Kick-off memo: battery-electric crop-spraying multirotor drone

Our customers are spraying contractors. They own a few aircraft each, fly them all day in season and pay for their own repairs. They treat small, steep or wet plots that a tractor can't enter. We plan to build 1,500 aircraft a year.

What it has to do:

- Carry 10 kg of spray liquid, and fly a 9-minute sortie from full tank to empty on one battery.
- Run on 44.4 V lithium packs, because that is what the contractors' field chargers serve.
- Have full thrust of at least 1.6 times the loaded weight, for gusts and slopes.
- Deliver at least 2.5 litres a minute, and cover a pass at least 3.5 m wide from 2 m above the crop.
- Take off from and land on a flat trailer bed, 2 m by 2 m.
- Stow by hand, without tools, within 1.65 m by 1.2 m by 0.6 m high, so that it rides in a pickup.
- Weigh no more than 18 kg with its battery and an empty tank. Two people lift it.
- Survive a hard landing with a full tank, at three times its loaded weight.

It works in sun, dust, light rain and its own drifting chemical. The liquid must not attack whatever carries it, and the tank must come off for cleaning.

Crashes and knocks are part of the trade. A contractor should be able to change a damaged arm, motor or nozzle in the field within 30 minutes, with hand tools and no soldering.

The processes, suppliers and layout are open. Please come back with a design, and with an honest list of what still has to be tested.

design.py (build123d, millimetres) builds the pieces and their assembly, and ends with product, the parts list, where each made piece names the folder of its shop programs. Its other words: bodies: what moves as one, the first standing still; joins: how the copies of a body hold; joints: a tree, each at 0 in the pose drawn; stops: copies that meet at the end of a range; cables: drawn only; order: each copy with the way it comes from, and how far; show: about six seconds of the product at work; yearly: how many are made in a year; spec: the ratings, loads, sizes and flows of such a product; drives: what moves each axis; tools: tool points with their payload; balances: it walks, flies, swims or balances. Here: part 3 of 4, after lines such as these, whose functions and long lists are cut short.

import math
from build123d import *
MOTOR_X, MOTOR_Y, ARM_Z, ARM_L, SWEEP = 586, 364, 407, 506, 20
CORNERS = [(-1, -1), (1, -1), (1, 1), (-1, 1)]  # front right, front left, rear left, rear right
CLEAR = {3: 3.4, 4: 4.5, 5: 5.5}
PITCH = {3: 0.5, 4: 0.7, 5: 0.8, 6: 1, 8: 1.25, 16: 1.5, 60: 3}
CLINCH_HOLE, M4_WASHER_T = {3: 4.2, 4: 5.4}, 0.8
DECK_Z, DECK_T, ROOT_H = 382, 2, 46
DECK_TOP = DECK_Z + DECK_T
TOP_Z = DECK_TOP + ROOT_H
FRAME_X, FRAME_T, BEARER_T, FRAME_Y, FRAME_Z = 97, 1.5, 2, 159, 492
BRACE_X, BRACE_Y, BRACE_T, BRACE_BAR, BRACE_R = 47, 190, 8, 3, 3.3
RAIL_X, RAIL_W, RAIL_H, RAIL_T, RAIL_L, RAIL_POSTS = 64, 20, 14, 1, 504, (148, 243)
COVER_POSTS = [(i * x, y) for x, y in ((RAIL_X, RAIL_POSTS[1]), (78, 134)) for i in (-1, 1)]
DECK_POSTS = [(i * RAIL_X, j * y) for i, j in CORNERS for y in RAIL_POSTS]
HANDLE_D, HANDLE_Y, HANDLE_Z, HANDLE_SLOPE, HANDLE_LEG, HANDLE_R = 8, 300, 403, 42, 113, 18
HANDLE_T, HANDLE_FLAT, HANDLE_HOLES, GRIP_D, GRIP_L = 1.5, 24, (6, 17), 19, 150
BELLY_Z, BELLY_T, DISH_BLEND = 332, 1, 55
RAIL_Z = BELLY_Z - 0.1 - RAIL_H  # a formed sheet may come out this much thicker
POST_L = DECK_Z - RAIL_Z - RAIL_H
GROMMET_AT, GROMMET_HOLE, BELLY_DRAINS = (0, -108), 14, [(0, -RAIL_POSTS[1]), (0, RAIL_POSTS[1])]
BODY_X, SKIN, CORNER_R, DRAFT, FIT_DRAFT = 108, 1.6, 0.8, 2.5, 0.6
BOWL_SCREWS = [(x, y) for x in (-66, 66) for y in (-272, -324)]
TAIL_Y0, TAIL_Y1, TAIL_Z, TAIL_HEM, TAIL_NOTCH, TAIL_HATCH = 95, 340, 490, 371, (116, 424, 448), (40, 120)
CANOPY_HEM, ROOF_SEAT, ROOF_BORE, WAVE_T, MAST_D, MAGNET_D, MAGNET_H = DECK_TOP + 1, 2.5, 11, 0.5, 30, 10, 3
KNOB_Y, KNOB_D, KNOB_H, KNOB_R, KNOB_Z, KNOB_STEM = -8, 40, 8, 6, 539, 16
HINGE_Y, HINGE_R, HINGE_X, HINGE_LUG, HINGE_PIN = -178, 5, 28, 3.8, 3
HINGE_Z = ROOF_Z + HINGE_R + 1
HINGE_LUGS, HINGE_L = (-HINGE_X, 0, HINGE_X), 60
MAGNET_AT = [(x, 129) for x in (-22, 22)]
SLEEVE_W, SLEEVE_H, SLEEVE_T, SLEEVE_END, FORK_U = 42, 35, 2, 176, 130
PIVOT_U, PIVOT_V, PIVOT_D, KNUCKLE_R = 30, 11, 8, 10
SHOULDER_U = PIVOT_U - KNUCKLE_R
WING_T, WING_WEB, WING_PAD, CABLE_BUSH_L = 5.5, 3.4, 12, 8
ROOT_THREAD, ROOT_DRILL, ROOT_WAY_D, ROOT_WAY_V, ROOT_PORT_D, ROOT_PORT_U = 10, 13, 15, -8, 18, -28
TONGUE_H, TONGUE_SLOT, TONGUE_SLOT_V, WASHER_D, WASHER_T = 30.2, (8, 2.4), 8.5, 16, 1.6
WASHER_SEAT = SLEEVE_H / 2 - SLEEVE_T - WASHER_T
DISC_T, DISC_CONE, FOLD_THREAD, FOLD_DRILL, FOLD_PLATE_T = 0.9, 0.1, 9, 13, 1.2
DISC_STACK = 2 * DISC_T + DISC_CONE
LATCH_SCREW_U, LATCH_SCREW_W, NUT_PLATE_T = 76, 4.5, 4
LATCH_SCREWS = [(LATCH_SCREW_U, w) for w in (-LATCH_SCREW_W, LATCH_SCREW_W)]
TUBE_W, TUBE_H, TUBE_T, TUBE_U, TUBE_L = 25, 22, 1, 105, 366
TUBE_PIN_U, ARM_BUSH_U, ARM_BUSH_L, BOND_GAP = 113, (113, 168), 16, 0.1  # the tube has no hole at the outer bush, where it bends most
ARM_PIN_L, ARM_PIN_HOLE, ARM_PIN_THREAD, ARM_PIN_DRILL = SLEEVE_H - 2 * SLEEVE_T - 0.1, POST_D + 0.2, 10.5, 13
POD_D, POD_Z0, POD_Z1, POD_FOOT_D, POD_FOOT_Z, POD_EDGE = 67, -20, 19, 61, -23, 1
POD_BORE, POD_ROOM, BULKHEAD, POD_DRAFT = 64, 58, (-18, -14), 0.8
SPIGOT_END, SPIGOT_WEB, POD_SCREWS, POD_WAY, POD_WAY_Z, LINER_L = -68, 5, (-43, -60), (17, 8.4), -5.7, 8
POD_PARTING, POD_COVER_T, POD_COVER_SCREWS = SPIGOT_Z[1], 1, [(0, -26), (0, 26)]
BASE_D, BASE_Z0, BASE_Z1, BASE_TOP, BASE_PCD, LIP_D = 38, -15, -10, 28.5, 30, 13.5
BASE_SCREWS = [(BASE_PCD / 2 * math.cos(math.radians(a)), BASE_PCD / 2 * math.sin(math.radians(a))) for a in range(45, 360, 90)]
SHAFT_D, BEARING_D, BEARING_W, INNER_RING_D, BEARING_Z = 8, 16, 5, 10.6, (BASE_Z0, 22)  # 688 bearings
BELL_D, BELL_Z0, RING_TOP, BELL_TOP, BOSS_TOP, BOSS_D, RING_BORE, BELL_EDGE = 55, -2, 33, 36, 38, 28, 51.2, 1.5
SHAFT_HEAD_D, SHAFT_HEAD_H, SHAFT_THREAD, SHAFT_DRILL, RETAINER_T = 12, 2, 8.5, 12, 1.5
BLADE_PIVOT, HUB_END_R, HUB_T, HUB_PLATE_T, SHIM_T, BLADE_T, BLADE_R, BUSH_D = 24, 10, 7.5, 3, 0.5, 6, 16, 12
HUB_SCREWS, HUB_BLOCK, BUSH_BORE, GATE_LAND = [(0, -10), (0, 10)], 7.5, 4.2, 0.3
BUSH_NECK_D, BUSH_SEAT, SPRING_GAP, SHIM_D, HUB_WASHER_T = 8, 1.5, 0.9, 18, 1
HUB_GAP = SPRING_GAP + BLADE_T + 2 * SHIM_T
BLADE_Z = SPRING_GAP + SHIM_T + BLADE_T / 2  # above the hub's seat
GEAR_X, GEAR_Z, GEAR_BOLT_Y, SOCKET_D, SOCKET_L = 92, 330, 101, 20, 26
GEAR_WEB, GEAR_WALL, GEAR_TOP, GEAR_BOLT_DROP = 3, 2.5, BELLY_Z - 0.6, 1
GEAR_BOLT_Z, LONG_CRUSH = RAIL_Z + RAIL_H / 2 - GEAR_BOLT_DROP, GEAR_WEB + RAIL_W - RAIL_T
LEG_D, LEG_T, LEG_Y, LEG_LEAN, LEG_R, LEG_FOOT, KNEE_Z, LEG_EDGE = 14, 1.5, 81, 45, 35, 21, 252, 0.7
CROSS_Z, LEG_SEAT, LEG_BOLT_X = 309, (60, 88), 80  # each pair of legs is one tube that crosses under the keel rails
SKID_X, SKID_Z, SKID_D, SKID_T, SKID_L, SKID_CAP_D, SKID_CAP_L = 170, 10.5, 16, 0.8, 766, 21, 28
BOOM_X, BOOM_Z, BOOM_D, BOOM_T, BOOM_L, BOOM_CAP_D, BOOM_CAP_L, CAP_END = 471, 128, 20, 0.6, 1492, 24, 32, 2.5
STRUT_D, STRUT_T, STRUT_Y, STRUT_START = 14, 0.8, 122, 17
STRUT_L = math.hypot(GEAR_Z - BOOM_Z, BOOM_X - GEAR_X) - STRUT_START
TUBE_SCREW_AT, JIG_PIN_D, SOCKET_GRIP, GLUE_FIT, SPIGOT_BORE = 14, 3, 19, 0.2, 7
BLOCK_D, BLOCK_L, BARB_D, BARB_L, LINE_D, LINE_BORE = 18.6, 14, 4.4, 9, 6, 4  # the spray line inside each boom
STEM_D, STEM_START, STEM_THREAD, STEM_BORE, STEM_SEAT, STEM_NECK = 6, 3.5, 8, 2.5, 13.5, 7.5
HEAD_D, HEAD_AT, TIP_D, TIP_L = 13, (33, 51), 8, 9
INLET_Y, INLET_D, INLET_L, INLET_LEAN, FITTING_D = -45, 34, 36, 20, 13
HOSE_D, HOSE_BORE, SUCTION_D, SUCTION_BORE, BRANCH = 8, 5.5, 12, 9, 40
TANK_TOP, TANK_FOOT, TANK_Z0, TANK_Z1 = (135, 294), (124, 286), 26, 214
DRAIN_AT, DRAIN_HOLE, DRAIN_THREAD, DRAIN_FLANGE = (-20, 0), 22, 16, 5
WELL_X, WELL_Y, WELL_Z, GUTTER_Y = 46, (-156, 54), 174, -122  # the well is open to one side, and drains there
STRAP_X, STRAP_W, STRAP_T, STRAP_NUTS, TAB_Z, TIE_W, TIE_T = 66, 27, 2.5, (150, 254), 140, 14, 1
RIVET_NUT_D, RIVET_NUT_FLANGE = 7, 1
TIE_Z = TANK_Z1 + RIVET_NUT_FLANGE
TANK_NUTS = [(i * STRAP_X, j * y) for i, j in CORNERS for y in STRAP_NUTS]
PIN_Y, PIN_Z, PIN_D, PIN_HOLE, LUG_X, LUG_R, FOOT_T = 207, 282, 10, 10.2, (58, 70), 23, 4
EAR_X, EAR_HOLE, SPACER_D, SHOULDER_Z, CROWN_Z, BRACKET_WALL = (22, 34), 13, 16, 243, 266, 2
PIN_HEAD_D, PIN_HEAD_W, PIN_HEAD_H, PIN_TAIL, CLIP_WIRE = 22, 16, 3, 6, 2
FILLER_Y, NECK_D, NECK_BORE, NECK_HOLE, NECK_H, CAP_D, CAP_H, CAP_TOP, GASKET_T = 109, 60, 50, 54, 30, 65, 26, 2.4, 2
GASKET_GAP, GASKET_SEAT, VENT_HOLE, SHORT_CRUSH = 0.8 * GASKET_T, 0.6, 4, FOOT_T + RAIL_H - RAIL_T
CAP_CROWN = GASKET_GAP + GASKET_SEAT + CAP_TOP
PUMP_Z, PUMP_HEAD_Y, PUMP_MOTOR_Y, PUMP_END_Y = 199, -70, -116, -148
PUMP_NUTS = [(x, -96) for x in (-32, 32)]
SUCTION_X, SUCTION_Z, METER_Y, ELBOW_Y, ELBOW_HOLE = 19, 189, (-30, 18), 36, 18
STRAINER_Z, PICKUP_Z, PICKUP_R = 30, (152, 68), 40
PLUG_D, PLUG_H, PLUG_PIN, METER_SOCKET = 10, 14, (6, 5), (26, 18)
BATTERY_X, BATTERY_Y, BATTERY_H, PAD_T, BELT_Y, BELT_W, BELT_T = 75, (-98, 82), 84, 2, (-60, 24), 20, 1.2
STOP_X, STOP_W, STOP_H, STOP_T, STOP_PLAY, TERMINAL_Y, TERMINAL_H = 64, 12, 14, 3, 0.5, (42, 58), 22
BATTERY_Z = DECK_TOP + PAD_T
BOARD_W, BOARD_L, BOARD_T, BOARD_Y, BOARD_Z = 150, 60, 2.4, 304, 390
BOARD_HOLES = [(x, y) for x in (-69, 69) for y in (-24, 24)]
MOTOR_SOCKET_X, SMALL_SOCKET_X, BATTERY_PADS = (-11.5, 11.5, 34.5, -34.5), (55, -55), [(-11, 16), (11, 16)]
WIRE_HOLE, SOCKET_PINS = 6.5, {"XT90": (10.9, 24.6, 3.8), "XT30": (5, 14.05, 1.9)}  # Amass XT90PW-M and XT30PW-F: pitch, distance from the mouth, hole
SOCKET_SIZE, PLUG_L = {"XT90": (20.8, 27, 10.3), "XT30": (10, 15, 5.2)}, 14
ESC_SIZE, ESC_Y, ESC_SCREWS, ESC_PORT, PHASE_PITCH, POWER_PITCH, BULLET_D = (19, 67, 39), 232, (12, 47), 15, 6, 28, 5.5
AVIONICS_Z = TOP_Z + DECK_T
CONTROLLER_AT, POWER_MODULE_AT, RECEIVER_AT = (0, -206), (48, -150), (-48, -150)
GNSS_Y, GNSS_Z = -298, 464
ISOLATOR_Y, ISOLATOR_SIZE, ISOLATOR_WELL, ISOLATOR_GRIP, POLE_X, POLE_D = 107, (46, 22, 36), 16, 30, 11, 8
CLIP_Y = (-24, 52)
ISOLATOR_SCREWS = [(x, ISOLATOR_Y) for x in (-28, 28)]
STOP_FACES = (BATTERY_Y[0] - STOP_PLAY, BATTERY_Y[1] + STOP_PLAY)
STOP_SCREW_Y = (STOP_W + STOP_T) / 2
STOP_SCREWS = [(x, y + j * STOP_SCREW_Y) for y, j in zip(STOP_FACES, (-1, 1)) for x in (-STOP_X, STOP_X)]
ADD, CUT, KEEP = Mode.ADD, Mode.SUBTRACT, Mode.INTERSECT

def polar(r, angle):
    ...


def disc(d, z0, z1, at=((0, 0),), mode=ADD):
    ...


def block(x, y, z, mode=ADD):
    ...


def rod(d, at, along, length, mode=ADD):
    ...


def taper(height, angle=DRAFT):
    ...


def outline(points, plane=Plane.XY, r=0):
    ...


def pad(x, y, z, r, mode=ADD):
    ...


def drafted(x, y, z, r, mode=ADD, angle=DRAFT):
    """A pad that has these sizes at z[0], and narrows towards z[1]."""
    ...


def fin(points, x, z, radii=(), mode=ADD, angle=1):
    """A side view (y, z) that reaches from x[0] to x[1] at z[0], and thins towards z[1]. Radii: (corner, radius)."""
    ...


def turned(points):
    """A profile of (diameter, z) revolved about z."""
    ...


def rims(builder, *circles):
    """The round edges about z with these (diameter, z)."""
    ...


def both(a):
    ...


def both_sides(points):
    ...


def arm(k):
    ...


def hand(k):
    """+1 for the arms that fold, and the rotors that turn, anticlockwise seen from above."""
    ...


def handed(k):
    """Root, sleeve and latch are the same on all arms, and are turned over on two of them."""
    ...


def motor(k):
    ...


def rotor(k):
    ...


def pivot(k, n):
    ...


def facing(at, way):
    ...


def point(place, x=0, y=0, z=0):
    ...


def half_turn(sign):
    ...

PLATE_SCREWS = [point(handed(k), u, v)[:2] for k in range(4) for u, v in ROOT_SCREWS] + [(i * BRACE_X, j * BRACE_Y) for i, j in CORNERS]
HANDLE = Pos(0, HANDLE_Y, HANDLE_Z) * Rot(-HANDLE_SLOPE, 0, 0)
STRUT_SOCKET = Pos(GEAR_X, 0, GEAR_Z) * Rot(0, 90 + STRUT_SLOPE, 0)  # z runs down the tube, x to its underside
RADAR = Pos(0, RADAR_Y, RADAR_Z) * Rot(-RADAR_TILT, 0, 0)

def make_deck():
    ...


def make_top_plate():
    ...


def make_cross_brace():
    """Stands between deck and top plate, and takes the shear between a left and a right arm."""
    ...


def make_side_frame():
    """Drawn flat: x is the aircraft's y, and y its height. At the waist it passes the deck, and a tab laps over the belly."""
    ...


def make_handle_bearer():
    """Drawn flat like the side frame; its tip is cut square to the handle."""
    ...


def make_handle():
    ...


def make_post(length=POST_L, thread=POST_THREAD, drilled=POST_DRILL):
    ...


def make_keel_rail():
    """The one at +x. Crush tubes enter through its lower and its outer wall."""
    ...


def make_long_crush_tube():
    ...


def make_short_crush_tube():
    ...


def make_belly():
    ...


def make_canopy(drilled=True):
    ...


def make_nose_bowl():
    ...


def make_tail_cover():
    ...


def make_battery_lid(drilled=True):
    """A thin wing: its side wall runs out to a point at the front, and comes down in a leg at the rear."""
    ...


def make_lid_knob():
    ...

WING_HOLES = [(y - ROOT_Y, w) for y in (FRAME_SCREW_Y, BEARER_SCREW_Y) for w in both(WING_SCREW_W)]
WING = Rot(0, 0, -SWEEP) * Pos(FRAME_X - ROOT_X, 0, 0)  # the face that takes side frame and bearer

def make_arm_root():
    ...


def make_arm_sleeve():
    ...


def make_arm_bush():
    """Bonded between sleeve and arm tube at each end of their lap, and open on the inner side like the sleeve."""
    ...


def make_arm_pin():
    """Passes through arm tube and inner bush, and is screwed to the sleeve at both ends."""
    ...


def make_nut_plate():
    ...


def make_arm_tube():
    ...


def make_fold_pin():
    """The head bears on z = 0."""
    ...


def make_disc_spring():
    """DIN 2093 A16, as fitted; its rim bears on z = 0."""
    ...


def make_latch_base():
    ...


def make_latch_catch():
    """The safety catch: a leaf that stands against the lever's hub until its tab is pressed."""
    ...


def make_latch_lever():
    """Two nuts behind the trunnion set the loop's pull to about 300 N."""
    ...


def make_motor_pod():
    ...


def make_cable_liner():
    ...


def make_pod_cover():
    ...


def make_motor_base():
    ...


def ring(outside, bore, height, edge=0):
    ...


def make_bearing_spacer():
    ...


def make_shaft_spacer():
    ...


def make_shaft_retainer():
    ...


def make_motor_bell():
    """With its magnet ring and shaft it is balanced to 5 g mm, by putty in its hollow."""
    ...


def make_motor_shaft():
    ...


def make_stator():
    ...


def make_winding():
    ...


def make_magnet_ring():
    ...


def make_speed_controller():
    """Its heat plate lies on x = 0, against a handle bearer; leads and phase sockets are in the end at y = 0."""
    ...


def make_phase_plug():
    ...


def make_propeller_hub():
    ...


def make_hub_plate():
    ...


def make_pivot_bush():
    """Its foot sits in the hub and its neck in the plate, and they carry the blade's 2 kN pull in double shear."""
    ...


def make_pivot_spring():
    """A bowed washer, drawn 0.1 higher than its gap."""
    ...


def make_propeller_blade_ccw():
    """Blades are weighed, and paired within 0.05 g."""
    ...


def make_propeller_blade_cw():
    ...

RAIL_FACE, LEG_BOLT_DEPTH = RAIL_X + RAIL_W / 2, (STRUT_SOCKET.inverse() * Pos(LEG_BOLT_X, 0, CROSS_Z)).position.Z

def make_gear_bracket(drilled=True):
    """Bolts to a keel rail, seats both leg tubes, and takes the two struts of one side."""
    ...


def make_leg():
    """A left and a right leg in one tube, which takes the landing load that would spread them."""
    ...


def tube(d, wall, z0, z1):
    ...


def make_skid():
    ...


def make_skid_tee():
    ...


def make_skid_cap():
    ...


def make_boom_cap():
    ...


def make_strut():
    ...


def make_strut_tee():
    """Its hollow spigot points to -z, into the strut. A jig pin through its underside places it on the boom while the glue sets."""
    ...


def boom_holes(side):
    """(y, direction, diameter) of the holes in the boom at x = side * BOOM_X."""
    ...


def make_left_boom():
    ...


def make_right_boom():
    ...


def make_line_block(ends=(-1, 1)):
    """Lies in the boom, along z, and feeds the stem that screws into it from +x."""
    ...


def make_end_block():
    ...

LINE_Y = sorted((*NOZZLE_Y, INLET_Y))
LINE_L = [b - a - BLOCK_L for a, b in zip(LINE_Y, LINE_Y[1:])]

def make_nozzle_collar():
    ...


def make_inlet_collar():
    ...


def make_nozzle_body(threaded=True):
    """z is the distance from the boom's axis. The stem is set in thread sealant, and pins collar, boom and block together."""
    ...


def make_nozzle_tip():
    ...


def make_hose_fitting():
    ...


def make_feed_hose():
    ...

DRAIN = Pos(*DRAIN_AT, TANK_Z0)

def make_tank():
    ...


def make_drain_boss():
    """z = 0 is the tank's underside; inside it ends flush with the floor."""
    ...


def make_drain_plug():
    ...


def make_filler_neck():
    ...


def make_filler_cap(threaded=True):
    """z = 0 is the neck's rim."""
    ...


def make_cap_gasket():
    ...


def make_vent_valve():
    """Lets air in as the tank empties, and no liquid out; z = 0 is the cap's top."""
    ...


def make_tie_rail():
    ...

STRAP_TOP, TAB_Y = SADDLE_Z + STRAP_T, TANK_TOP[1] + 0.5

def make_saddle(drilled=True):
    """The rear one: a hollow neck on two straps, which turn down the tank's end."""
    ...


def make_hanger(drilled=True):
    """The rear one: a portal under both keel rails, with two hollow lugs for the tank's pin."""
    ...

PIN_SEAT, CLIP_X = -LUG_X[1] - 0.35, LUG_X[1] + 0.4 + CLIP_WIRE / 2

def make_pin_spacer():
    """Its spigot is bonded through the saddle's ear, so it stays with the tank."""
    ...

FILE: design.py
def make_tank_pin():
    """The square head bears on z = 0."""
    body, hole, end = PIN_D - 0.04, PIN_SEAT - CLIP_X, PIN_SEAT - CLIP_X - PIN_TAIL
    with BuildPart() as pin:
        turned([(0, PIN_HEAD_H), (PIN_HEAD_D, PIN_HEAD_H), (PIN_HEAD_D, 0), (body, 0), (body, end), (0, end)])
        chamfer(rims(pin, (body, end)), 1)
        Box(PIN_HEAD_W, PIN_HEAD_W, -2 * end, rotation=(0, 0, 45), mode=KEEP)
        rod(CLIP_WIRE + 0.2, (-PIN_D, 0, hole), (1, 0, 0), 2 * PIN_D, CUT)
    return pin.part


def make_tank_clip():
    """An R-clip: its straight leg lies along x through the pin, and its bowed leg grips the pin's side."""
    r = (PIN_D + CLIP_WIRE) / 2 - 0.15
    with BuildPart() as clip:
        with BuildLine() as wire:
            Line((-14, 0), (24, 0))
            ThreePointArc((24, 0), (30, 6), (24, 12))
            Spline((24, 12), (9, 4), polar(r, 55), (0, r), polar(r, 125), (-8, 4), (-14, 7), tangents=((-1, 0), (-1, 0.8)))
        with BuildSketch(Plane((-14, 0, 0), z_dir=(1, 0, 0))):
            Circle(CLIP_WIRE / 2)
        sweep(path=wire.line)
    return clip.part


def make_rivet_nut():
    with BuildPart() as nut:  # closed end; the bulge that setting raises behind the wall is left out
        turned([(0, -12), (RIVET_NUT_D, -12), (RIVET_NUT_D, 0), (11, 0), (11, RIVET_NUT_FLANGE), (5, RIVET_NUT_FLANGE), (5, -10), (0, -10)])
    return nut.part


PUMP_FOOT_Z, PUMP_FOOT_T, PORT_L, PUMP_TOP = WELL_Z + RIVET_NUT_FLANGE, 6, 12, PUMP_Z + 21


def make_pump():
    with BuildPart() as pump:  # head, ports, feet and motor stator
        with BuildSketch(Plane.XZ.offset(-PUMP_HEAD_Y)):
            with Locations((0, PUMP_Z)):
                RectangleRounded(54, 42, 8)
        extrude(amount=PUMP_HEAD_Y - PUMP_MOTOR_Y)
        pad(both(39), (PUMP_NUTS[0][1] - 10, PUMP_NUTS[0][1] + 10), (PUMP_FOOT_Z, PUMP_FOOT_Z + PUMP_FOOT_T), 4)
        disc(CLEAR[5], PUMP_FOOT_Z, PUMP_FOOT_Z + PUMP_FOOT_T, PUMP_NUTS, CUT)
        rod(34, (0, PUMP_MOTOR_Y, PUMP_Z), (0, -1, 0), 24)
        rod(5, (0, PUMP_MOTOR_Y, PUMP_Z), (0, -1, 0), PUMP_MOTOR_Y - PUMP_END_Y - 2)
        for x, z in ((0, PUMP_Z), (SUCTION_X, SUCTION_Z)):  # 12 mm push-in ports
            rod(17, (x, PUMP_HEAD_Y, z), (0, 1, 0), PORT_L)
            rod(SUCTION_D, (x, PUMP_HEAD_Y, z), (0, 1, 0), PORT_L, CUT)
            rod(SUCTION_BORE, (x, PUMP_HEAD_Y, z), (0, -1, 0), 10, CUT)
        block((-20, 24), (PUMP_HEAD_Y - 16, PUMP_HEAD_Y - 6), (SUCTION_Z - 6, PUMP_Z + 14), CUT)
        disc(PLUG_PIN[0], PUMP_TOP - PLUG_PIN[1], PUMP_TOP, [GROMMET_AT], CUT)
    return pump.part


def make_pump_rotor():
    with BuildPart() as bell:  # closed; stator and driver are potted
        turned([(5.04, 0), (41, 0), (41, 31), (35, 31), (35, 6), (5.04, 6)])
        chamfer(rims(bell, (41, 0)), 2)
    return bell.part


def make_y_piece():
    """A 12 mm stem along -y, and two 8 mm push-in ports."""
    stem = INLET_Y - PUMP_HEAD_Y
    ports = [(i * polar(1, BRANCH)[0], 0, polar(1, BRANCH)[1]) for i in (-1, 1)]
    with BuildPart() as piece:
        rod(SUCTION_D, (0, 0, 0), (0, -1, 0), stem)
        rod(18, (0, 9, 0), (0, -1, 0), 18)
        for along in ports:
            rod(14, (0, 0, 0), along, 27)
        for along in ports:
            rod(HOSE_BORE, (0, 0, 0), along, 27, CUT)
            rod(HOSE_D, Vector(along) * 12, along, 15, CUT)
        rod(SUCTION_BORE, (0, 5, 0), (0, -1, 0), stem + 5, CUT)
    return piece.part


def make_flow_meter():
    """Along z: a 12 mm push-in port at z = 0, and a 12 mm stem at the far end. Its socket points to +x."""
    length = METER_Y[1] - METER_Y[0]
    with BuildPart() as meter:
        turned([(SUCTION_D, 0), (17, 0), (17, 12), (25, 14), (25, length - 8), (SUCTION_D, length - 6), (SUCTION_D, length + 10), (SUCTION_BORE, length + 10), (SUCTION_BORE, 10), (SUCTION_D, 10)])
        rod(PLUG_D, (METER_SOCKET[1], 0, METER_SOCKET[0]), (-1, 0, 0), 8)
        rod(PLUG_PIN[0], (METER_SOCKET[1], 0, METER_SOCKET[0]), (-1, 0, 0), PLUG_PIN[1], CUT)
    return meter.part


def make_round_plug():
    with BuildPart() as plug:  # on pump and flow meter, so that the tank comes off
        turned([(0, -PLUG_PIN[1]), (PLUG_PIN[0], -PLUG_PIN[1]), (PLUG_PIN[0], 0), (PLUG_D, 0), (PLUG_D, PLUG_H), (0, PLUG_H)])
        chamfer(rims(plug, (PLUG_D, PLUG_H)), 0.5)
    return plug.part


def make_tank_elbow():
    """Its sealing bung sits in the floor of the well at z = 0."""
    rise, reach = SUCTION_Z - WELL_Z, ELBOW_Y - METER_Y[1]
    with BuildPart() as elbow:  # the bung's rubber lip is left out
        turned([(0, -12), (ELBOW_HOLE - 1, -12), (ELBOW_HOLE + 0.16, -9), (ELBOW_HOLE + 0.16, 0), (24, 0), (24, 3), (19, 3), (19, rise + 10), (0, rise + 10)])
        rod(17, (0, 0, rise), (0, -1, 0), reach)
        disc(SUCTION_D, -12, 0, mode=CUT)
        disc(SUCTION_BORE + 1, 0, rise + 6, mode=CUT)
        rod(SUCTION_BORE, (0, 0, rise), (0, -1, 0), reach, CUT)
        rod(SUCTION_D, (0, -reach, rise), (0, 1, 0), 10, CUT)
    return elbow.part


def make_dip_tube():
    """From the elbow down into the sump."""
    with BuildPart() as hose:
        with BuildLine(Plane.YZ) as path:
            FilletPolyline((ELBOW_Y, WELL_Z), (ELBOW_Y, PICKUP_Z[0]), (0, PICKUP_Z[1]), (0, STRAINER_Z + 20), radius=PICKUP_R)
        with BuildSketch(Plane((0, ELBOW_Y, WELL_Z))):
            Circle(SUCTION_D / 2)
            Circle(SUCTION_BORE / 2, mode=CUT)
        sweep(path=path.line)
    return hose.part


def make_strainer():
    with BuildPart() as strainer:  # it draws from its foot only, and comes out with the elbow for cleaning
        turned([(14, 0), (16, 0), (16, 30), (SUCTION_D, 30), (SUCTION_D, 20), (SUCTION_BORE, 20), (14, 14)])
    return strainer.part

# ======== Electrics
def make_distribution_board():
    with BuildPart() as board:
        pad(both(BOARD_W / 2), both(BOARD_L / 2), (0, BOARD_T), 3)
        disc(3.2, 0, BOARD_T, BOARD_HOLES, CUT)
        disc(WIRE_HOLE, 0, BOARD_T, BATTERY_PADS, CUT)
        for (pitch, back, d), places in zip(SOCKET_PINS.values(), (MOTOR_SOCKET_X, SMALL_SOCKET_X)):
            disc(d, 0, BOARD_T, [(x + side, back - BOARD_L / 2) for x in places for side in both(pitch / 2)], CUT)
    return board.part


def make_socket(kind):
    """A right-angle socket on the board; its mouth is at y = 0 and faces -y."""
    w, length, h = SOCKET_SIZE[kind]
    with BuildPart() as socket:
        extrude(outline([(-w / 2, 0), (w / 2, 0), (w / 2, h - 2), (w / 2 - 2, h), (-w / 2, h)], Plane.XZ), length, dir=(0, 1, 0))
        for x in both(w / 4):
            rod(h / 2.5, (x, 0, h / 2), (0, 1, 0), 7, CUT)
    return socket.part


def make_plug(kind):
    w, _, h = SOCKET_SIZE[kind]
    with BuildPart() as plug:
        extrude(outline([(-w / 2, 0), (w / 2, 0), (w / 2, h - 2), (w / 2 - 2, h), (-w / 2, h)], Plane.XZ), PLUG_L, dir=(0, -1, 0))
        for x in both(w / 4):
            rod(h / 2.5, (x, 0, h / 2), (0, 1, 0), 6)
    return plug.part


def isolator_nose(z, play):
    """Two cut corners key the plug."""
    x, y = ISOLATOR_SIZE[0] / 2 - 3 - play, ISOLATOR_SIZE[1] / 2 - 2.5 - play
    return outline([(-x, -y), (x - 4, -y), (x, 4 - y), (x, y - 4), (x - 4, y), (-x, y)], Plane.XY.offset(z))


def make_isolator_socket():
    """The aircraft's half: its two pins stand in a well, and are dead when the plug is out."""
    w, length, h = ISOLATOR_SIZE
    with BuildPart() as socket:
        pad(both(w / 2), both(length / 2), (0, h), 4)
        pad(both(w / 2 + 10), both(6), (0, 3), 3)
        disc(CLEAR[3], 0, 3, [(x, 0) for x, _ in ISOLATOR_SCREWS], CUT)
        extrude(isolator_nose(h - ISOLATOR_WELL, 0), ISOLATOR_WELL, dir=(0, 0, 1), mode=CUT)
        disc(POLE_D, h - ISOLATOR_WELL, h - 3, [(x, 0) for x in both(POLE_X)])
    return socket.part


def make_isolator_plug():
    """The battery's half: its live contacts lie deep in the nose. It is pulled upward by its two wings."""
    w, length, _ = ISOLATOR_SIZE
    with BuildPart() as plug:
        pad(both(w / 2), both(length / 2), (0, ISOLATOR_GRIP), 4)
        pad(both(w / 2 + 12), both(6), (ISOLATOR_GRIP - 6, ISOLATOR_GRIP), 4)
        extrude(isolator_nose(0, 0.15), ISOLATOR_WELL - 0.5, dir=(0, 0, -1))
        disc(POLE_D, -ISOLATOR_WELL, -2, [(x, 0) for x in both(POLE_X)], CUT)
    return plug.part


def case(w, length, h, r=4, ports=()):
    """A cased module that stands on z = 0, with (x, width) sockets in its +y face."""
    with BuildPart() as module:
        pad(both(w / 2), both(length / 2), (0, h), r)
        chamfer(module.edges().group_by(Axis.Z)[-1], 1)
        for x, width in ports:
            block((x - width / 2, x + width / 2), (length / 2 - 1, length / 2 + 2), (h / 2 - 3, h / 2 + 3))
    return module.part


def make_battery():
    with BuildPart() as battery:
        block(both(BATTERY_X), BATTERY_Y, (0, BATTERY_H))
        fillet(battery.edges().filter_by(Axis.Y), 5)
        middle = sum(BATTERY_Y) / 2
        for x, z, r, mode in ((58, (BATTERY_H - 12, BATTERY_H + 32), 12, ADD), (50, (BATTERY_H, BATTERY_H + 25), 6, CUT)):  # carrying handle
            extrude(outline(both_sides([(x, z[0]), (x, z[1])]), Plane.XZ.offset(-middle), r), 9, both=True, mode=mode)
        pad(both(24), TERMINAL_Y, (BATTERY_H, BATTERY_H + TERMINAL_H), 4)
    return battery.part


def make_battery_stop():
    """The rear one; the battery's end lies against y = 0."""
    lean, ramp = taper(STOP_H, 1), STOP_H - 4
    with BuildPart() as stop:
        fin([(0, 0), (STOP_T, 0), (STOP_T - lean, STOP_H), (1.6, STOP_H), (taper(ramp, 1), ramp)], both(STOP_X + 6), (0, STOP_H))
        for i in (-1, 1):
            drafted(sorted((i * (STOP_X - 8), i * (STOP_X + 6))), (1, STOP_W), (0, STOP_T), 1, angle=1)
            fin([(2, 0), (STOP_W - 1, 0), (STOP_W - 1, STOP_T), (2, STOP_H - 1)], sorted((i * (STOP_X - 7), i * (STOP_X - 5))), (0, STOP_H))
        disc(CLEAR[4], 0, STOP_T, [(x, STOP_SCREW_Y) for x in both(STOP_X)], CUT)
    return stop.part


def make_battery_strap():
    top = BATTERY_Z + BATTERY_H
    with BuildPart() as strap:
        for grow, r, mode in ((BELT_T, 5 + BELT_T, ADD), (0, 5, CUT)):
            with BuildSketch(Plane.XZ) as loop:
                Polygon((-BATTERY_X - grow, DECK_Z - grow), (BATTERY_X + grow, DECK_Z - grow), (BATTERY_X + grow, top + grow), (-BATTERY_X - grow, top + grow), align=None)
                fillet(loop.vertices().group_by(Axis.Y)[-1], r)
            extrude(amount=BELT_W / 2, both=True, mode=mode)
        pad(both(15), both(BELT_W / 2 + 2), (top + BELT_T / 2, top + 5), 3)  # cam buckle
    return strap.part


def make_battery_pad():
    with BuildPart() as strip:
        pad(both(5), (BATTERY_Y[0] + 4, BATTERY_Y[1] - 4), (0, PAD_T), 3)
    return strip.part


def make_gnss():
    with BuildPart() as puck:
        disc(50, 0, 15)
        fillet(rims(puck, (50, 15)), 6)
    return puck.part


def make_grommet():
    with BuildPart() as grommet:
        turned([(10, -1.5), (18, -1.5), (18, 0), (GROMMET_HOLE, 0), (GROMMET_HOLE, BELLY_T), (18, BELLY_T), (18, BELLY_T + 1.5), (10, BELLY_T + 1.5)])
    return grommet.part


def make_cable_bush():
    """Grips the three phase leads, so that no pull reaches their plugs."""
    return ring(ROOT_WAY_D, 10, CABLE_BUSH_L, 0.4)


def make_cable_clip():
    """Sticks to the inner face of the side frame at +x, round the leads of the front arm."""
    with BuildPart() as clip:  # drawn shut
        block((FRAME_X - 15.5, FRAME_X), both(3), (ARM_Z - 7, ARM_Z + 16))
        block((FRAME_X - 14.5, FRAME_X - 2), both(3), (ARM_Z - 6, ARM_Z + 15), CUT)
    return clip.part


def make_grip():
    with BuildPart() as grip:
        tube(GRIP_D, (GRIP_D - 0.96 * HANDLE_D) / 2, *both(GRIP_L / 2))
        fillet(rims(grip, *[(GRIP_D, z) for z in both(GRIP_L / 2)]), 2)
    return grip.part


# ======== Standard parts
def screw(d, length, head_d, head_h, key):
    with BuildPart() as part:
        turned([(0, -length), (d, -length), (d, 0), (head_d, 0), (head_d, 0.2 * head_h), (0.8 * head_d, 0.7 * head_h), (0.5 * head_d, head_h), (0, head_h)])
        with BuildSketch(Plane.XY.offset(head_h)):
            RegularPolygon(key / 2, 6, major_radius=False)
        extrude(amount=-0.6 * head_h, mode=CUT)
    return part.part


def button(d, length):
    """ISO 7380."""
    return screw(d, length, *{3: (5.7, 1.65, 2), 4: (7.6, 2.2, 2.5), 5: (9.5, 2.75, 3)}[d])


def lock_nut(d, flats, hexagon, height):
    with BuildPart() as nut:  # ISO 10511
        with BuildSketch():
            RegularPolygon(flats / 2, 6, major_radius=False)
        extrude(amount=hexagon)
        disc(flats - 0.6, hexagon, height)
        disc(d, 0, height, mode=CUT)
    return nut.part


def clinch_nut(d, outside, height):
    with BuildPart() as nut:
        turned([(d, -0.9), (CLINCH_HOLE[d], -0.9), (CLINCH_HOLE[d], 0), (outside, 0), (outside, height), (d, height)])
    return nut.part


def slug(d, height):
    with BuildPart() as part:
        disc(d, 0, height)
    return part.part


# ======== Where the pieces stand
ARMS, SIDES = range(4), (-1, 1)
UP, DOWN, FRONT, REAR = (0, 0, 1), (0, 0, -1), (0, -1, 0), (0, 1, 0)
FLIP = Rot(180, 0, 0)
BOOMS = [(Pos(i * BOOM_X, 0, BOOM_Z), boom_holes(i)) for i in SIDES]
NOZZLES = [boom * Plane((0, y, 0), x_dir=along, z_dir=(0, 1, 0)).location for boom, holes in BOOMS for y, along, _ in holes[:4]]  # x points out of the boom
INLETS = [boom * Plane((0, y, 0), x_dir=along, z_dir=(0, 1, 0)).location for boom, holes in BOOMS for y, along, _ in holes[4:5]]
RADIAL = Rot(0, 90, 0)
FEET = [Pos(i * SKID_X, y, 0) * half_turn(i) for i in SIDES for y in both(LEG_Y)]  # x points outward
STRUTS = [half_turn(i) * Pos(0, y, 0) * STRUT_SOCKET for i in SIDES for y in both(STRUT_Y)]
# Socket, tee and leg bolts cross round tubes as shear pins: their lock nuts are only run up snug.
STRUT_BOLTS = [facing(point(place, z=TUBE_SCREW_AT), (0, place.position.Y, 0)) for place in STRUTS]  # z runs from the middle of the grip to the head
FOOT_BOLTS = [foot * Pos(0, 0, LEG_FOOT + TUBE_SCREW_AT) * RADIAL for foot in FEET]
TEE_BOLTS = [facing(point(place, z=STRUT_L - TUBE_SCREW_AT), (0, place.position.Y, 0)) for place in STRUTS]
LEG_BOLTS = [facing((i * LEG_BOLT_X, j * LEG_Y, CROSS_Z), (0, j, 0)) for j in SIDES for i in SIDES]
GEAR_BOLTS = [half_turn(i) * Pos(RAIL_FACE + GEAR_WEB, y, GEAR_BOLT_Z) * RADIAL for i in SIDES for y in both(GEAR_BOLT_Y)]  # z = 0 is the bracket's face
KEEL_SCREWS = [Pos(x, y, RAIL_Z - FOOT_T) * FLIP for x, y in DECK_POSTS]
HANDLE_BOLTS = [half_turn(j) * HANDLE * facing((i * FRAME_X, s, 0), (i, 0, 0)) for j in SIDES for i in SIDES for s in HANDLE_HOLES]  # z = 0 is the bearer's inner face
PIVOTS = [pivot(k, n) for k in ARMS for n in (0, 1)]
BOARD = Pos(0, BOARD_Y, BOARD_Z)
BOARD_EDGE, BOARD_TOP = BOARD_Y - BOARD_L / 2, BOARD_Z + BOARD_T
BOWL_SEATS = [Pos(x, y, DECK_TOP + SKIN) for x, y in BOWL_SCREWS]
COVER_SEATS = [Pos(x, j * y, AVIONICS_Z + POST_L + ROOF_SEAT) for j in SIDES for x, y in COVER_POSTS]
FILLER = Pos(0, FILLER_Y, TANK_Z1 + NECK_H)
FOLDS = [arm(k) * Pos(PIVOT_U, hand(k) * PIVOT_V, -SLEEVE_H / 2) * FLIP for k in ARMS]  # z runs down from the sleeve's underside
ESCS = [Pos(i * FRAME_X, j * ESC_Y, ARM_Z) * half_turn(i) * Rot(90 - 90 * i * j, 0, 0) for i, j in CORNERS]
TANK_PINS = [Plane((PIN_SEAT, j * PIN_Y, PIN_Z), x_dir=(0, j, 0), z_dir=(-1, 0, 0)).location for j in SIDES]
ISOLATOR_TOP = DECK_TOP + ISOLATOR_SIZE[2]
METER = Plane((SUCTION_X, METER_Y[0], SUCTION_Z), x_dir=UP, z_dir=(0, 1, 0)).location
METER_PLUG = Pos(point(METER, METER_SOCKET[1], 0, METER_SOCKET[0]))

if __name__ == "__main__":
    m3x6, m3x8, m3x20, m3x25, m5x8, m5x12 = (button(*size) for size in ((3, 6), (3, 8), (3, 20), (3, 25), (5, 8), (5, 12)))
    m4x6, m4x8, m4x10, m4x12, m4x20, m4x25, m4x30 = (button(4, length) for length in (6, 8, 10, 12, 20, 25, 30))
    m3_nut, nut, m3_clinch, m4_clinch, m4_washer = lock_nut(3, 5.5, 2.4, 4), lock_nut(4, 7, 3.2, 5), clinch_nut(3, 6.3, 1.5), clinch_nut(4, 7.9, 2), ring(9, 4.3, M4_WASHER_T)
    brace, arm_pin, hub_washer = make_cross_brace(), make_arm_pin(), ring(12, 4.3, HUB_WASHER_T)
    long_crush, short_crush, nut_plate, shaft_spacer, round_plug, clip = make_long_crush_tube(), make_short_crush_tube(), make_nut_plate(), make_shaft_spacer(), make_round_plug(), make_cable_clip()
    stop, post, rivet_nut, magnet = make_battery_stop(), make_post(), make_rivet_nut(), slug(MAGNET_D, MAGNET_H)
    top_plate, side_frame, bearer, handle, grip, rail = make_top_plate(), make_side_frame(), make_handle_bearer(), make_handle(), make_grip(), make_keel_rail()
    root, sleeve, bush, arm_tube, fold_pin = make_arm_root(), make_arm_sleeve(), make_arm_bush(), make_arm_tube(), make_fold_pin()
    washer, disc_spring, fold_plate, latch_base, latch_lever = ring(WASHER_D, 8.4, WASHER_T), make_disc_spring(), ring(15, 5.3, FOLD_PLATE_T), make_latch_base(), make_latch_lever()
    pod, pod_cover, esc, base, spacer, retainer = make_motor_pod(), make_pod_cover(), make_speed_controller(), make_motor_base(), make_bearing_spacer(), make_shaft_retainer()
    stator, winding, magnet_ring, bell, shaft = make_stator(), make_winding(), make_magnet_ring(), make_motor_bell(), make_motor_shaft()
    inner_ring, outer_ring = ring(INNER_RING_D, SHAFT_D, BEARING_W), ring(BEARING_D, INNER_RING_D + 0.2, BEARING_W)
    hub, hub_plate, blade_bush, shim, blade_ccw, blade_cw = make_propeller_hub(), make_hub_plate(), make_pivot_bush(), ring(SHIM_D, BUSH_D + 0.1, SHIM_T), make_propeller_blade_ccw(), make_propeller_blade_cw()
    bracket, leg, skid, skid_tee, skid_cap, strut, strut_tee = make_gear_bracket(), make_leg(), make_skid(), make_skid_tee(), make_skid_cap(), make_strut(), make_strut_tee()
    boom_cap, collar, inlet, nozzle, tip, fitting, hose = make_boom_cap(), make_nozzle_collar(), make_inlet_collar(), make_nozzle_body(), make_nozzle_tip(), make_hose_fitting(), make_feed_hose()
    tie_rail, saddle, hanger, pin_spacer, tank_pin, tank_clip = make_tie_rail(), make_saddle(), make_hanger(), make_pin_spacer(), make_tank_pin(), make_tank_clip()
    strap, battery_pad, standoff = make_battery_strap(), make_battery_pad(), ring(CLINCH_HOLE[3], 3, BOARD_Z - DECK_Z)
    wave_washer, blade_spring, cable_bush, liner = ring(9, 4.3, WAVE_T), make_pivot_spring(), make_cable_bush(), make_cable_liner()
    latch_catch, phase_plug, line_block, end_block, lines = make_latch_catch(), make_phase_plug(), make_line_block(), make_end_block(), [ring(LINE_D, LINE_BORE, length) for length in LINE_L]
    motor_socket, motor_plug, small_socket, small_plug = make_socket("XT90"), make_plug("XT90"), make_socket("XT30"), make_plug("XT30")
    assembly = Compound(children=[
        Pos(0, 0, DECK_Z) * make_deck(),  # Deck-1
        *[half_turn(j) * Pos(0, 0, TOP_Z) * top_plate for j in SIDES],  # Top plate
        *[Plane.YZ.offset(x).location * side_frame for x in (-FRAME_X - FRAME_T, FRAME_X)],  # Side frame
        *[Pos(0, y, ARM_Z) * Rot(90, 0, 0) * brace for y in both(BRACE_Y)],  # Cross brace
        *[half_turn(j) * Plane.YZ.offset(x).location * bearer for j in SIDES for x in (-FRAME_X - BEARER_T, FRAME_X)],  # Handle bearer
        *[half_turn(j) * HANDLE * handle for j in SIDES],  # Handle
        *[half_turn(j) * HANDLE * Pos(0, HANDLE_LEG, 0) * RADIAL * grip for j in SIDES],  # Grip
        *[place * Pos(0, 0, BEARER_T + 2 * HANDLE_T) * m4x12 for place in HANDLE_BOLTS],  # Handle bolt
        *[place * FLIP * nut for place in HANDLE_BOLTS],  # Handle nut
        *[Pos(x, y, DECK_Z) * FLIP * m4x10 for x, y in PLATE_SCREWS],  # Deck screw, thread lock
        *[Pos(x, y, AVIONICS_Z) * m4x10 for x, y in PLATE_SCREWS],  # Top plate screw, thread lock
        *[handed(k) * WING * Pos(FRAME_T if y < 0 else BEARER_T, y, w) * RADIAL * m4x8 for k in ARMS for y, w in WING_HOLES],  # Frame screw, thread lock
        *[Pos(x, y, DECK_Z - POST_L) * post for x, y in DECK_POSTS],  # Post
        *[Pos(x, j * y, AVIONICS_Z) * post for j in SIDES for x, y in COVER_POSTS],  # Post
        *[Pos(x, y, DECK_TOP) * m4x10 for x, y in DECK_POSTS],  # Post screw, thread lock
        *[Pos(x, j * y, TOP_Z) * FLIP * m4x10 for j in SIDES for x, y in COVER_POSTS],  # Post screw, thread lock
        *[half_turn(i) * Pos(RAIL_X, 0, RAIL_Z + RAIL_H / 2) * rail for i in SIDES],  # Keel rail
        *[half_turn(j) * hanger for j in SIDES],  # Hanger
        *[place * FLIP * short_crush for place in KEEL_SCREWS],  # Short crush tube
        *[place * m4_washer for place in KEEL_SCREWS],  # Keel washer
        *[place * Pos(0, 0, M4_WASHER_T) * m4x25 for place in KEEL_SCREWS],  # Keel screw, nylon patch
        make_belly(),  # Belly-1
        Pos(*GROMMET_AT, BELLY_Z) * make_grommet(),  # Grommet-1
        make_canopy(),  # Canopy-1
        make_nose_bowl(),  # Nose bowl-1
        make_tail_cover(),  # Tail cover-1
        make_battery_lid(),  # Battery lid-1
        Pos(0, KNOB_Y, KNOB_Z) * make_lid_knob(),  # Lid knob-1
        Pos(-HINGE_L / 2, HINGE_Y, HINGE_Z) * RADIAL * slug(HINGE_PIN, HINGE_L),  # Lid pin-1
        *[Pos(x, y, z) * magnet for z in (TAIL_Z - MAGNET_H, TAIL_Z + 0.2) for x, y in MAGNET_AT],  # Lid magnet
        *[seat * wave_washer for seat in BOWL_SEATS + COVER_SEATS],  # Cover washer
        *[seat * Pos(0, 0, WAVE_T) * m4x8 for seat in BOWL_SEATS],  # Bowl screw, nylon patch
        *[Pos(x, y, DECK_Z) * FLIP * m4_clinch for x, y in BOWL_SCREWS],  # Bowl nut
        *[seat * Pos(0, 0, WAVE_T) * m4x10 for seat in COVER_SEATS],  # Cover screw, nylon patch
        *[handed(k) * root for k in ARMS],  # Arm root
        *[handed(k) * Pos(SHOULDER_U + 1 - CABLE_BUSH_L, ROOT_WAY_V, 0) * RADIAL * cable_bush for k in ARMS],  # Cable bush
        *[handed(k) * sleeve for k in ARMS],  # Arm sleeve
        *[handed(k) * Pos(u, 0, 0) * bush for k in ARMS for u in ARM_BUSH_U],  # Arm bush
        *[arm(k) * Pos(TUBE_PIN_U, 0, -ARM_PIN_L / 2) * arm_pin for k in ARMS],  # Arm pin
        *[arm(k) * arm_tube for k in ARMS],  # Arm tube
        *[arm(k) * facing((TUBE_PIN_U, 0, s * SLEEVE_H / 2), (0, 0, s)) * m4x10 for k in ARMS for s in SIDES],  # Arm screw, thread lock
        *[arm(k) * Pos(PIVOT_U, hand(k) * PIVOT_V, SLEEVE_H / 2) * fold_pin for k in ARMS],  # Fold pin
        *[place * Pos(0, 0, z) * disc_spring for place in FOLDS for z in (0, DISC_T)],  # Fold spring
        *[place * Pos(0, 0, DISC_STACK) * fold_plate for place in FOLDS],  # Fold screw washer
        *[place * Pos(0, 0, DISC_STACK + FOLD_PLATE_T) * m5x8 for place in FOLDS],  # Fold screw, thread lock
        *[arm(k) * Pos(PIVOT_U, hand(k) * PIVOT_V, z) * washer for k in ARMS for z in (WASHER_SEAT, -WASHER_SEAT - WASHER_T)],  # Fold washer
        *[handed(k) * Pos(LATCH_SCREW_U, SLEEVE_T - SLEEVE_W / 2, 0) * Rot(-90, 0, 0) * nut_plate for k in ARMS],  # Nut plate
        *[handed(k) * latch_base for k in ARMS],  # Latch base
        *[handed(k) * latch_lever for k in ARMS],  # Latch lever
        *[handed(k) * latch_catch for k in ARMS],  # Latch catch
        *[handed(k) * facing((u, -SLEEVE_W / 2 - 1.5, w), (0, -1, 0)) * m3x8 for k in ARMS for u, w in LATCH_SCREWS],  # Latch screw, thread lock
        *[motor(k) * pod for k in ARMS],  # Motor pod
        *[motor(k) * liner for k in ARMS],  # Cable liner
        *[motor(k) * Pos(u, 0, TUBE_H / 2) * m4x6 for k in ARMS for u in POD_SCREWS],  # Pod screw, thread lock
        *[motor(k) * Pos(0, 0, POD_FOOT_Z - POD_COVER_T) * pod_cover for k in ARMS],  # Pod cover
        *[motor(k) * Pos(x, y, POD_FOOT_Z - POD_COVER_T) * FLIP * m3x8 for k in ARMS for x, y in POD_COVER_SCREWS],  # Pod cover screw, thread lock
        *[place * esc for place in ESCS],  # Speed controller
        *[place * Pos(BEARER_T, y, 0) * RADIAL * m3x6 for place in ESCS for y in ESC_SCREWS],  # Controller screw, thread lock
        *[place * facing((-ESC_PORT, 0, n * PHASE_PITCH), (0, -1, 0)) * phase_plug for place in ESCS for n in (-1, 0, 1)],  # Phase plug
        *[motor(k) * base for k in ARMS],  # Motor base
        *[motor(k) * Pos(x, y, BULKHEAD[0]) * FLIP * m4x8 for k in ARMS for x, y in BASE_SCREWS],  # Motor screw, thread lock
        *[motor(k) * stator for k in ARMS],  # Motor stator
        *[motor(k) * winding for k in ARMS],  # Motor winding
        *[motor(k) * Pos(0, 0, z) * outer_ring for k in ARMS for z in BEARING_Z],  # Bearing outer ring
        *[motor(k) * Pos(0, 0, z) * inner_ring for k in ARMS for z in BEARING_Z],  # Bearing inner ring
        *[motor(k) * Pos(0, 0, BEARING_Z[0] + BEARING_W) * spacer for k in ARMS],  # Bearing spacer
        *[rotor(k) * Pos(0, 0, BEARING_Z[0] + BEARING_W) * shaft_spacer for k in ARMS],  # Shaft spacer
        *[rotor(k) * bell for k in ARMS],  # Motor bell
        *[rotor(k) * magnet_ring for k in ARMS],  # Magnet rotor
        *[rotor(k) * shaft for k in ARMS],  # Motor shaft
        *[rotor(k) * Pos(0, 0, BASE_Z0 - RETAINER_T) * retainer for k in ARMS],  # Shaft retainer
        *[rotor(k) * Pos(0, 0, BASE_Z0 - RETAINER_T) * FLIP * m4x8 for k in ARMS],  # Shaft screw, thread lock
        *[rotor(k) * Pos(0, 0, BOSS_TOP) * hub for k in ARMS],  # Propeller hub
        *[rotor(k) * Pos(0, 0, BOSS_TOP + HUB_T + HUB_GAP) * hub_plate for k in ARMS],  # Hub plate
        *[rotor(k) * Pos(x, y, BOSS_TOP + HUB_T + HUB_GAP + HUB_PLATE_T) * m3x25 for k in ARMS for x, y in HUB_SCREWS],  # Hub screw, thread lock
        *[place * Pos(0, 0, HUB_GAP + HUB_PLATE_T) * hub_washer for place in PIVOTS],  # Pivot screw washer
        *[place * Pos(0, 0, HUB_GAP + HUB_PLATE_T + HUB_WASHER_T) * m4x20 for place in PIVOTS],  # Pivot screw, thread lock
        *[place * blade_bush for place in PIVOTS],  # Pivot bush
        *[place * blade_spring for place in PIVOTS],  # Pivot spring
        *[place * Pos(0, 0, z) * shim for place in PIVOTS for z in (SPRING_GAP, HUB_GAP - SHIM_T)],  # Friction washer
        *[pivot(k, n) * Pos(0, 0, BLADE_Z) * blade_ccw for k in ARMS for n in (0, 1) if hand(k) > 0],  # Propeller blade CCW
        *[pivot(k, n) * Pos(0, 0, BLADE_Z) * blade_cw for k in ARMS for n in (0, 1) if hand(k) < 0],  # Propeller blade CW
        *[half_turn(i) * bracket for i in SIDES],  # Gear bracket
        *[place * FLIP * long_crush for place in GEAR_BOLTS],  # Long crush tube
        *[place * m4_washer for place in GEAR_BOLTS],  # Gear washer
        *[place * Pos(0, 0, M4_WASHER_T) * m4x30 for place in GEAR_BOLTS],  # Gear bolt
        *[place * Pos(0, 0, -GEAR_WEB - RAIL_W) * FLIP * nut for place in GEAR_BOLTS],  # Gear nut
        *[Pos(0, y, 0) * leg for y in both(LEG_Y)],  # Leg
        *[place * Pos(0, 0, SOCKET_D / 2) * m4x30 for place in LEG_BOLTS],  # Leg bolt
        *[place * Pos(0, 0, -SOCKET_D / 2) * FLIP * nut for place in LEG_BOLTS],  # Leg nut
        *[foot * Pos(0, 0, SKID_Z) * skid_tee for foot in FEET],  # Skid tee
        *[facing((i * SKID_X, 0, SKID_Z), (0, 1, 0)) * skid for i in SIDES],  # Skid
        *[facing((i * SKID_X, j * SKID_L / 2, SKID_Z), (0, j, 0)) * skid_cap for i in SIDES for j in SIDES],  # Skid cap
        *[place * Pos(0, 0, SOCKET_GRIP / 2) * m3x25 for place in FOOT_BOLTS + STRUT_BOLTS],  # Socket bolt
        *[place * Pos(0, 0, -SOCKET_GRIP / 2) * FLIP * m3_nut for place in FOOT_BOLTS + STRUT_BOLTS],  # Socket nut
        *[place * Pos(0, 0, STRUT_D / 2) * m3x20 for place in TEE_BOLTS],  # Tee bolt
        *[place * Pos(0, 0, -STRUT_D / 2) * FLIP * m3_nut for place in TEE_BOLTS],  # Tee nut
        *[place * strut for place in STRUTS],  # Strut
        *[place * Pos(0, 0, STRUT_L + STRUT_START) * strut_tee for place in STRUTS],  # Strut tee
        BOOMS[0][0] * make_right_boom(),  # Right boom-1
        BOOMS[1][0] * make_left_boom(),  # Left boom-1
        *[boom * facing((0, j * BOOM_L / 2, 0), (0, j, 0)) * boom_cap for boom, _ in BOOMS for j in SIDES],  # Boom cap
        *[place * collar for place in NOZZLES],  # Nozzle collar
        *[place * line_block for n in (0, 1) for place in (NOZZLES[4 * n + 1], INLETS[n], NOZZLES[4 * n + 2])],  # Line block
        *[NOZZLES[4 * n + m] * turn * end_block for n in (0, 1) for m, turn in ((0, Rot()), (3, FLIP))],  # End block
        *[boom * facing((0, LINE_Y[n] + BLOCK_L / 2, 0), (0, 1, 0)) * lines[n] for boom, _ in BOOMS for n in (0, 3)],  # Long line
        *[boom * facing((0, LINE_Y[1] + BLOCK_L / 2, 0), (0, 1, 0)) * lines[1] for boom, _ in BOOMS],  # Short line
        *[boom * facing((0, LINE_Y[2] + BLOCK_L / 2, 0), (0, 1, 0)) * lines[2] for boom, _ in BOOMS],  # Middle line
        *[place * RADIAL * nozzle for place in NOZZLES],  # Nozzle body

        *[place * RADIAL * Pos(0, 0, HEAD_AT[1]) * tip for place in NOZZLES],  # Nozzle tip
        *[place * inlet for place in INLETS],  # Inlet collar
        *[place * RADIAL * fitting for place in INLETS],  # Hose fitting
        *[Pos(0, INLET_Y, 0) * half_turn(i) * hose for i in SIDES],  # Feed hose
        make_tank(),  # Tank-1
        Pos(0, FILLER_Y, TANK_Z1) * make_filler_neck(),  # Filler neck-1
        DRAIN * make_drain_boss(),  # Drain boss-1
        DRAIN * Pos(0, 0, -DRAIN_FLANGE) * make_drain_plug(),  # Drain plug-1
        FILLER * make_filler_cap(),  # Filler cap-1
        FILLER * Pos(0, 0, GASKET_GAP - GASKET_T) * make_cap_gasket(),  # Cap gasket-1
        FILLER * Pos(0, 0, CAP_CROWN) * make_vent_valve(),  # Vent valve-1
        *[Pos(x, y, z) * rivet_nut for at, z in ((TANK_NUTS, TANK_Z1), (PUMP_NUTS, WELL_Z)) for x, y in at],  # Rivet nut
        *[Pos(x, y, z) * m5x12 for at, z in ((TANK_NUTS, STRAP_TOP), (PUMP_NUTS, PUMP_FOOT_Z + PUMP_FOOT_T)) for x, y in at],  # Tank screw, nylon patch
        *[Pos(i * STRAP_X, 0, TIE_Z) * tie_rail for i in SIDES],  # Tie rail
        *[half_turn(j) * saddle for j in SIDES],  # Saddle
        *[facing((i * (EAR_X[1] - 0.2), j * PIN_Y, PIN_Z), (i, 0, 0)) * pin_spacer for j in SIDES for i in SIDES],  # Pin spacer
        *[place * tank_pin for place in TANK_PINS],  # Tank pin
        *[place * Pos(0, 0, PIN_SEAT - CLIP_X) * Rot(90 - 90 * j, 0, 0) * tank_clip for place, j in zip(TANK_PINS, SIDES)],  # Tank clip
        make_pump(),  # Pump-1
        facing((0, PUMP_END_Y, PUMP_Z), (0, 1, 0)) * make_pump_rotor(),  # Pump rotor-1
        Pos(0, INLET_Y, PUMP_Z) * make_y_piece(),  # Y fitting-1
        facing((SUCTION_X, PUMP_HEAD_Y, SUCTION_Z), (0, 1, 0)) * ring(SUCTION_D, SUCTION_BORE, METER_Y[0] + 10 - PUMP_HEAD_Y),  # Suction hose-1
        METER * make_flow_meter(),  # Flow meter-1
        METER_PLUG * round_plug,  # Meter plug-1
        Pos(*GROMMET_AT, PUMP_TOP) * round_plug,  # Pump plug-1
        Pos(SUCTION_X, ELBOW_Y, WELL_Z) * make_tank_elbow(),  # Tank elbow-1
        Pos(SUCTION_X, 0, 0) * make_dip_tube(),  # Dip tube-1
        Pos(SUCTION_X, 0, STRAINER_Z) * make_strainer(),  # Strainer-1
        Pos(0, 0, BATTERY_Z) * make_battery(),  # Battery-1
        *[Pos(i * (BATTERY_X - 11), 0, DECK_TOP) * battery_pad for i in SIDES],  # Battery pad
        *[Pos(0, y, 0) * strap for y in BELT_Y],  # Battery strap
        *[Pos(0, y, DECK_TOP) * half_turn(j) * stop for y, j in zip(STOP_FACES, SIDES)],  # Battery stop
        *[Pos(x, y, DECK_TOP + STOP_T) * m4x8 for x, y in STOP_SCREWS],  # Stop screw, nylon patch
        *[Pos(x, y, DECK_Z) * FLIP * m4_clinch for x, y in STOP_SCREWS],  # Stop nut
        BOARD * make_distribution_board(),  # Distribution board-1
        *[Pos(x, y + BOARD_Y, DECK_Z) * standoff for x, y in BOARD_HOLES],  # Board standoff
        *[BOARD * Pos(x, y, BOARD_T) * m3x8 for x, y in BOARD_HOLES],  # Board screw, nylon patch
        *[Pos(x, BOARD_EDGE, BOARD_TOP) * motor_socket for x in MOTOR_SOCKET_X],  # Motor socket
        *[Pos(x, BOARD_EDGE, BOARD_TOP) * motor_plug for x in MOTOR_SOCKET_X],  # Motor plug
        *[Pos(x, BOARD_EDGE, BOARD_TOP) * small_socket for x in SMALL_SOCKET_X],  # Supply socket
        *[Pos(x, BOARD_EDGE, BOARD_TOP) * small_plug for x in SMALL_SOCKET_X],  # Supply plug
        Pos(0, ISOLATOR_Y, DECK_TOP) * make_isolator_socket(),  # Battery socket-1
        Pos(0, ISOLATOR_Y, ISOLATOR_TOP) * make_isolator_plug(),  # Battery plug-1
        *[Pos(x, y, DECK_TOP + 3) * m3x8 for x, y in ISOLATOR_SCREWS],  # Battery socket screw, nylon patch
        *[Pos(x, y, DECK_Z) * FLIP * m3_clinch for x, y in ISOLATOR_SCREWS],  # Battery socket nut
        *[Pos(0, y, 0) * half_turn(i) * clip for i in SIDES for y in CLIP_Y],  # Cable clip
        Pos(*CONTROLLER_AT, AVIONICS_Z) * case(68, 48, 16, ports=((0, 40),)),  # Flight controller-1
        Pos(*POWER_MODULE_AT, AVIONICS_Z) * case(36, 40, 14, ports=((0, 12),)),  # Power module-1
        Pos(*RECEIVER_AT, AVIONICS_Z) * case(26, 40, 12),  # Radio receiver-1
        Pos(0, GNSS_Y, GNSS_Z) * make_gnss(),  # Satellite receiver-1
        RADAR * case(52, 34, 14, ports=((18, 8),)),  # Terrain radar-1
    ])


# ======== The product
BLACK, GRAPHITE, ANODISED = "#1b1c1e plastic", "#2e3034 anodised", "#232427 anodised"
AL, AL7, CAST, POM, NYLON = "aluminium 6061-T6", "aluminium 7075-T6", "aluminium A380", "acetal (POM)", "PA6-GF30"


def made(name, material, finish, **more):
    return {name: {"folder": name.lower().replace(" ", "_"), "material": material, "finish": finish, **more}}


def unit(name, bought, grams, finish=BLACK, material="PA6-GF30", **more):
    return {name: {"bought": bought, "grams": grams, "finish": finish, "material": material, **more}}


def standard(bought, *names, **more):
    return {name: {"bought": bought, **more} for name in names}


def thread(d, male, start, end):
    return {"male": male, "d": d, "pitch": PITCH[d], "from": start, "to": end}


def one(name, index=0):
    return f"{name}-{index + 1}"


def some(name, count, group=0):
    """The copies of a piece that belong to one arm, side or end."""
    return [one(name, group * count + n) for n in range(count)]


def each(k, *names):
    return [one(name, k) for name in names]


def blade_name(k, n):
    return one("Propeller blade " + ("CCW" if hand(k) > 0 else "CW"), k // 2 * 2 + n)


def put(copies, source=UP, travel=40):
    return {"put": [copies] if isinstance(copies, str) else copies, "from": source, "travel": travel}


def group(name, *steps):
    return {"group": name, "steps": [{"put": steps[0]["put"]}, *steps[1:]]}


MOTOR_KIT, LATCH = "wound stator 4830, 12 slots, class H, 200 rpm/V, 44.4 V 3300 W, sensorless", "adjustable over-centre draw latch with safety catch, 75 x 32, 1500 N"
PUMP = "diaphragm pump with potted brushless motor and driver, IP67, 44.4 V 60 W, 5 L/min, 4 bar"
BLOCK_THREAD = [thread(STEM_D, False, (BLOCK_D / 2, 0, 0), (2, 0, 0))]
pieces = {
    **made("Deck", AL, ANODISED), **made("Top plate", AL, ANODISED), **made("Side frame", AL, ANODISED), **made("Handle bearer", AL, ANODISED),
    **made("Handle", AL, "aluminium"), **made("Cross brace", AL, ANODISED), **made("Post", AL, ANODISED), **made("Keel rail", AL, ANODISED),
    **made("Belly", "ASA", "#26282a plastic"), **made("Canopy", "ASA", "#2e3034 plastic"), **made("Nose bowl", "ASA", "#55534f paint"),
    **made("Tail cover", "ASA", "#eef0f1 plastic"), **made("Battery lid", "ASA", "#2e3034 plastic"), **made("Lid knob", "ASA", "#2e3034 plastic"), **made("Battery stop", "ASA", BLACK),
    **made("Arm root", CAST, "#232427 paint"), **made("Arm sleeve", AL7, GRAPHITE), **made("Arm bush", NYLON, BLACK), **made("Arm tube", AL7, GRAPHITE), **made("Fold pin", "stainless steel 420", "stainless steel"),
    **made("Arm pin", AL, "aluminium"), **made("Long crush tube", AL, "aluminium"), **made("Short crush tube", AL, "aluminium"), **made("Nut plate", AL, "aluminium"), **made("Shaft spacer", AL, "aluminium"),
    **made("Motor pod", CAST, "#2e3034 paint"), **made("Pod cover", AL, ANODISED), **made("Motor base", AL, ANODISED), **made("Bearing spacer", AL, "aluminium"),
    **made("Motor bell", AL, "aluminium"), **made("Motor shaft", "stainless steel 303", "stainless steel"), **made("Shaft retainer", "stainless steel 304", "stainless steel"),
    **made("Propeller hub", AL, ANODISED), **made("Hub plate", AL, ANODISED), **made("Pivot bush", AL7, "aluminium"),
    **made("Propeller blade CCW", NYLON, BLACK), **made("Propeller blade CW", NYLON, BLACK),
    **made("Gear bracket", NYLON, BLACK), **made("Leg", AL, ANODISED), **made("Skid", AL7, ANODISED), **made("Skid tee", NYLON, BLACK), **made("Skid cap", "ASA", BLACK),
    **made("Strut", AL7, ANODISED), **made("Strut tee", NYLON, BLACK), **made("Right boom", AL7, ANODISED), **made("Left boom", AL7, ANODISED), **made("Boom cap", "ASA", BLACK),
    **made("Nozzle collar", "ASA", BLACK), **made("Inlet collar", "ASA", BLACK),
    **made("Line block", POM, "white plastic", threads=BLOCK_THREAD), **made("End block", POM, "white plastic", threads=BLOCK_THREAD),
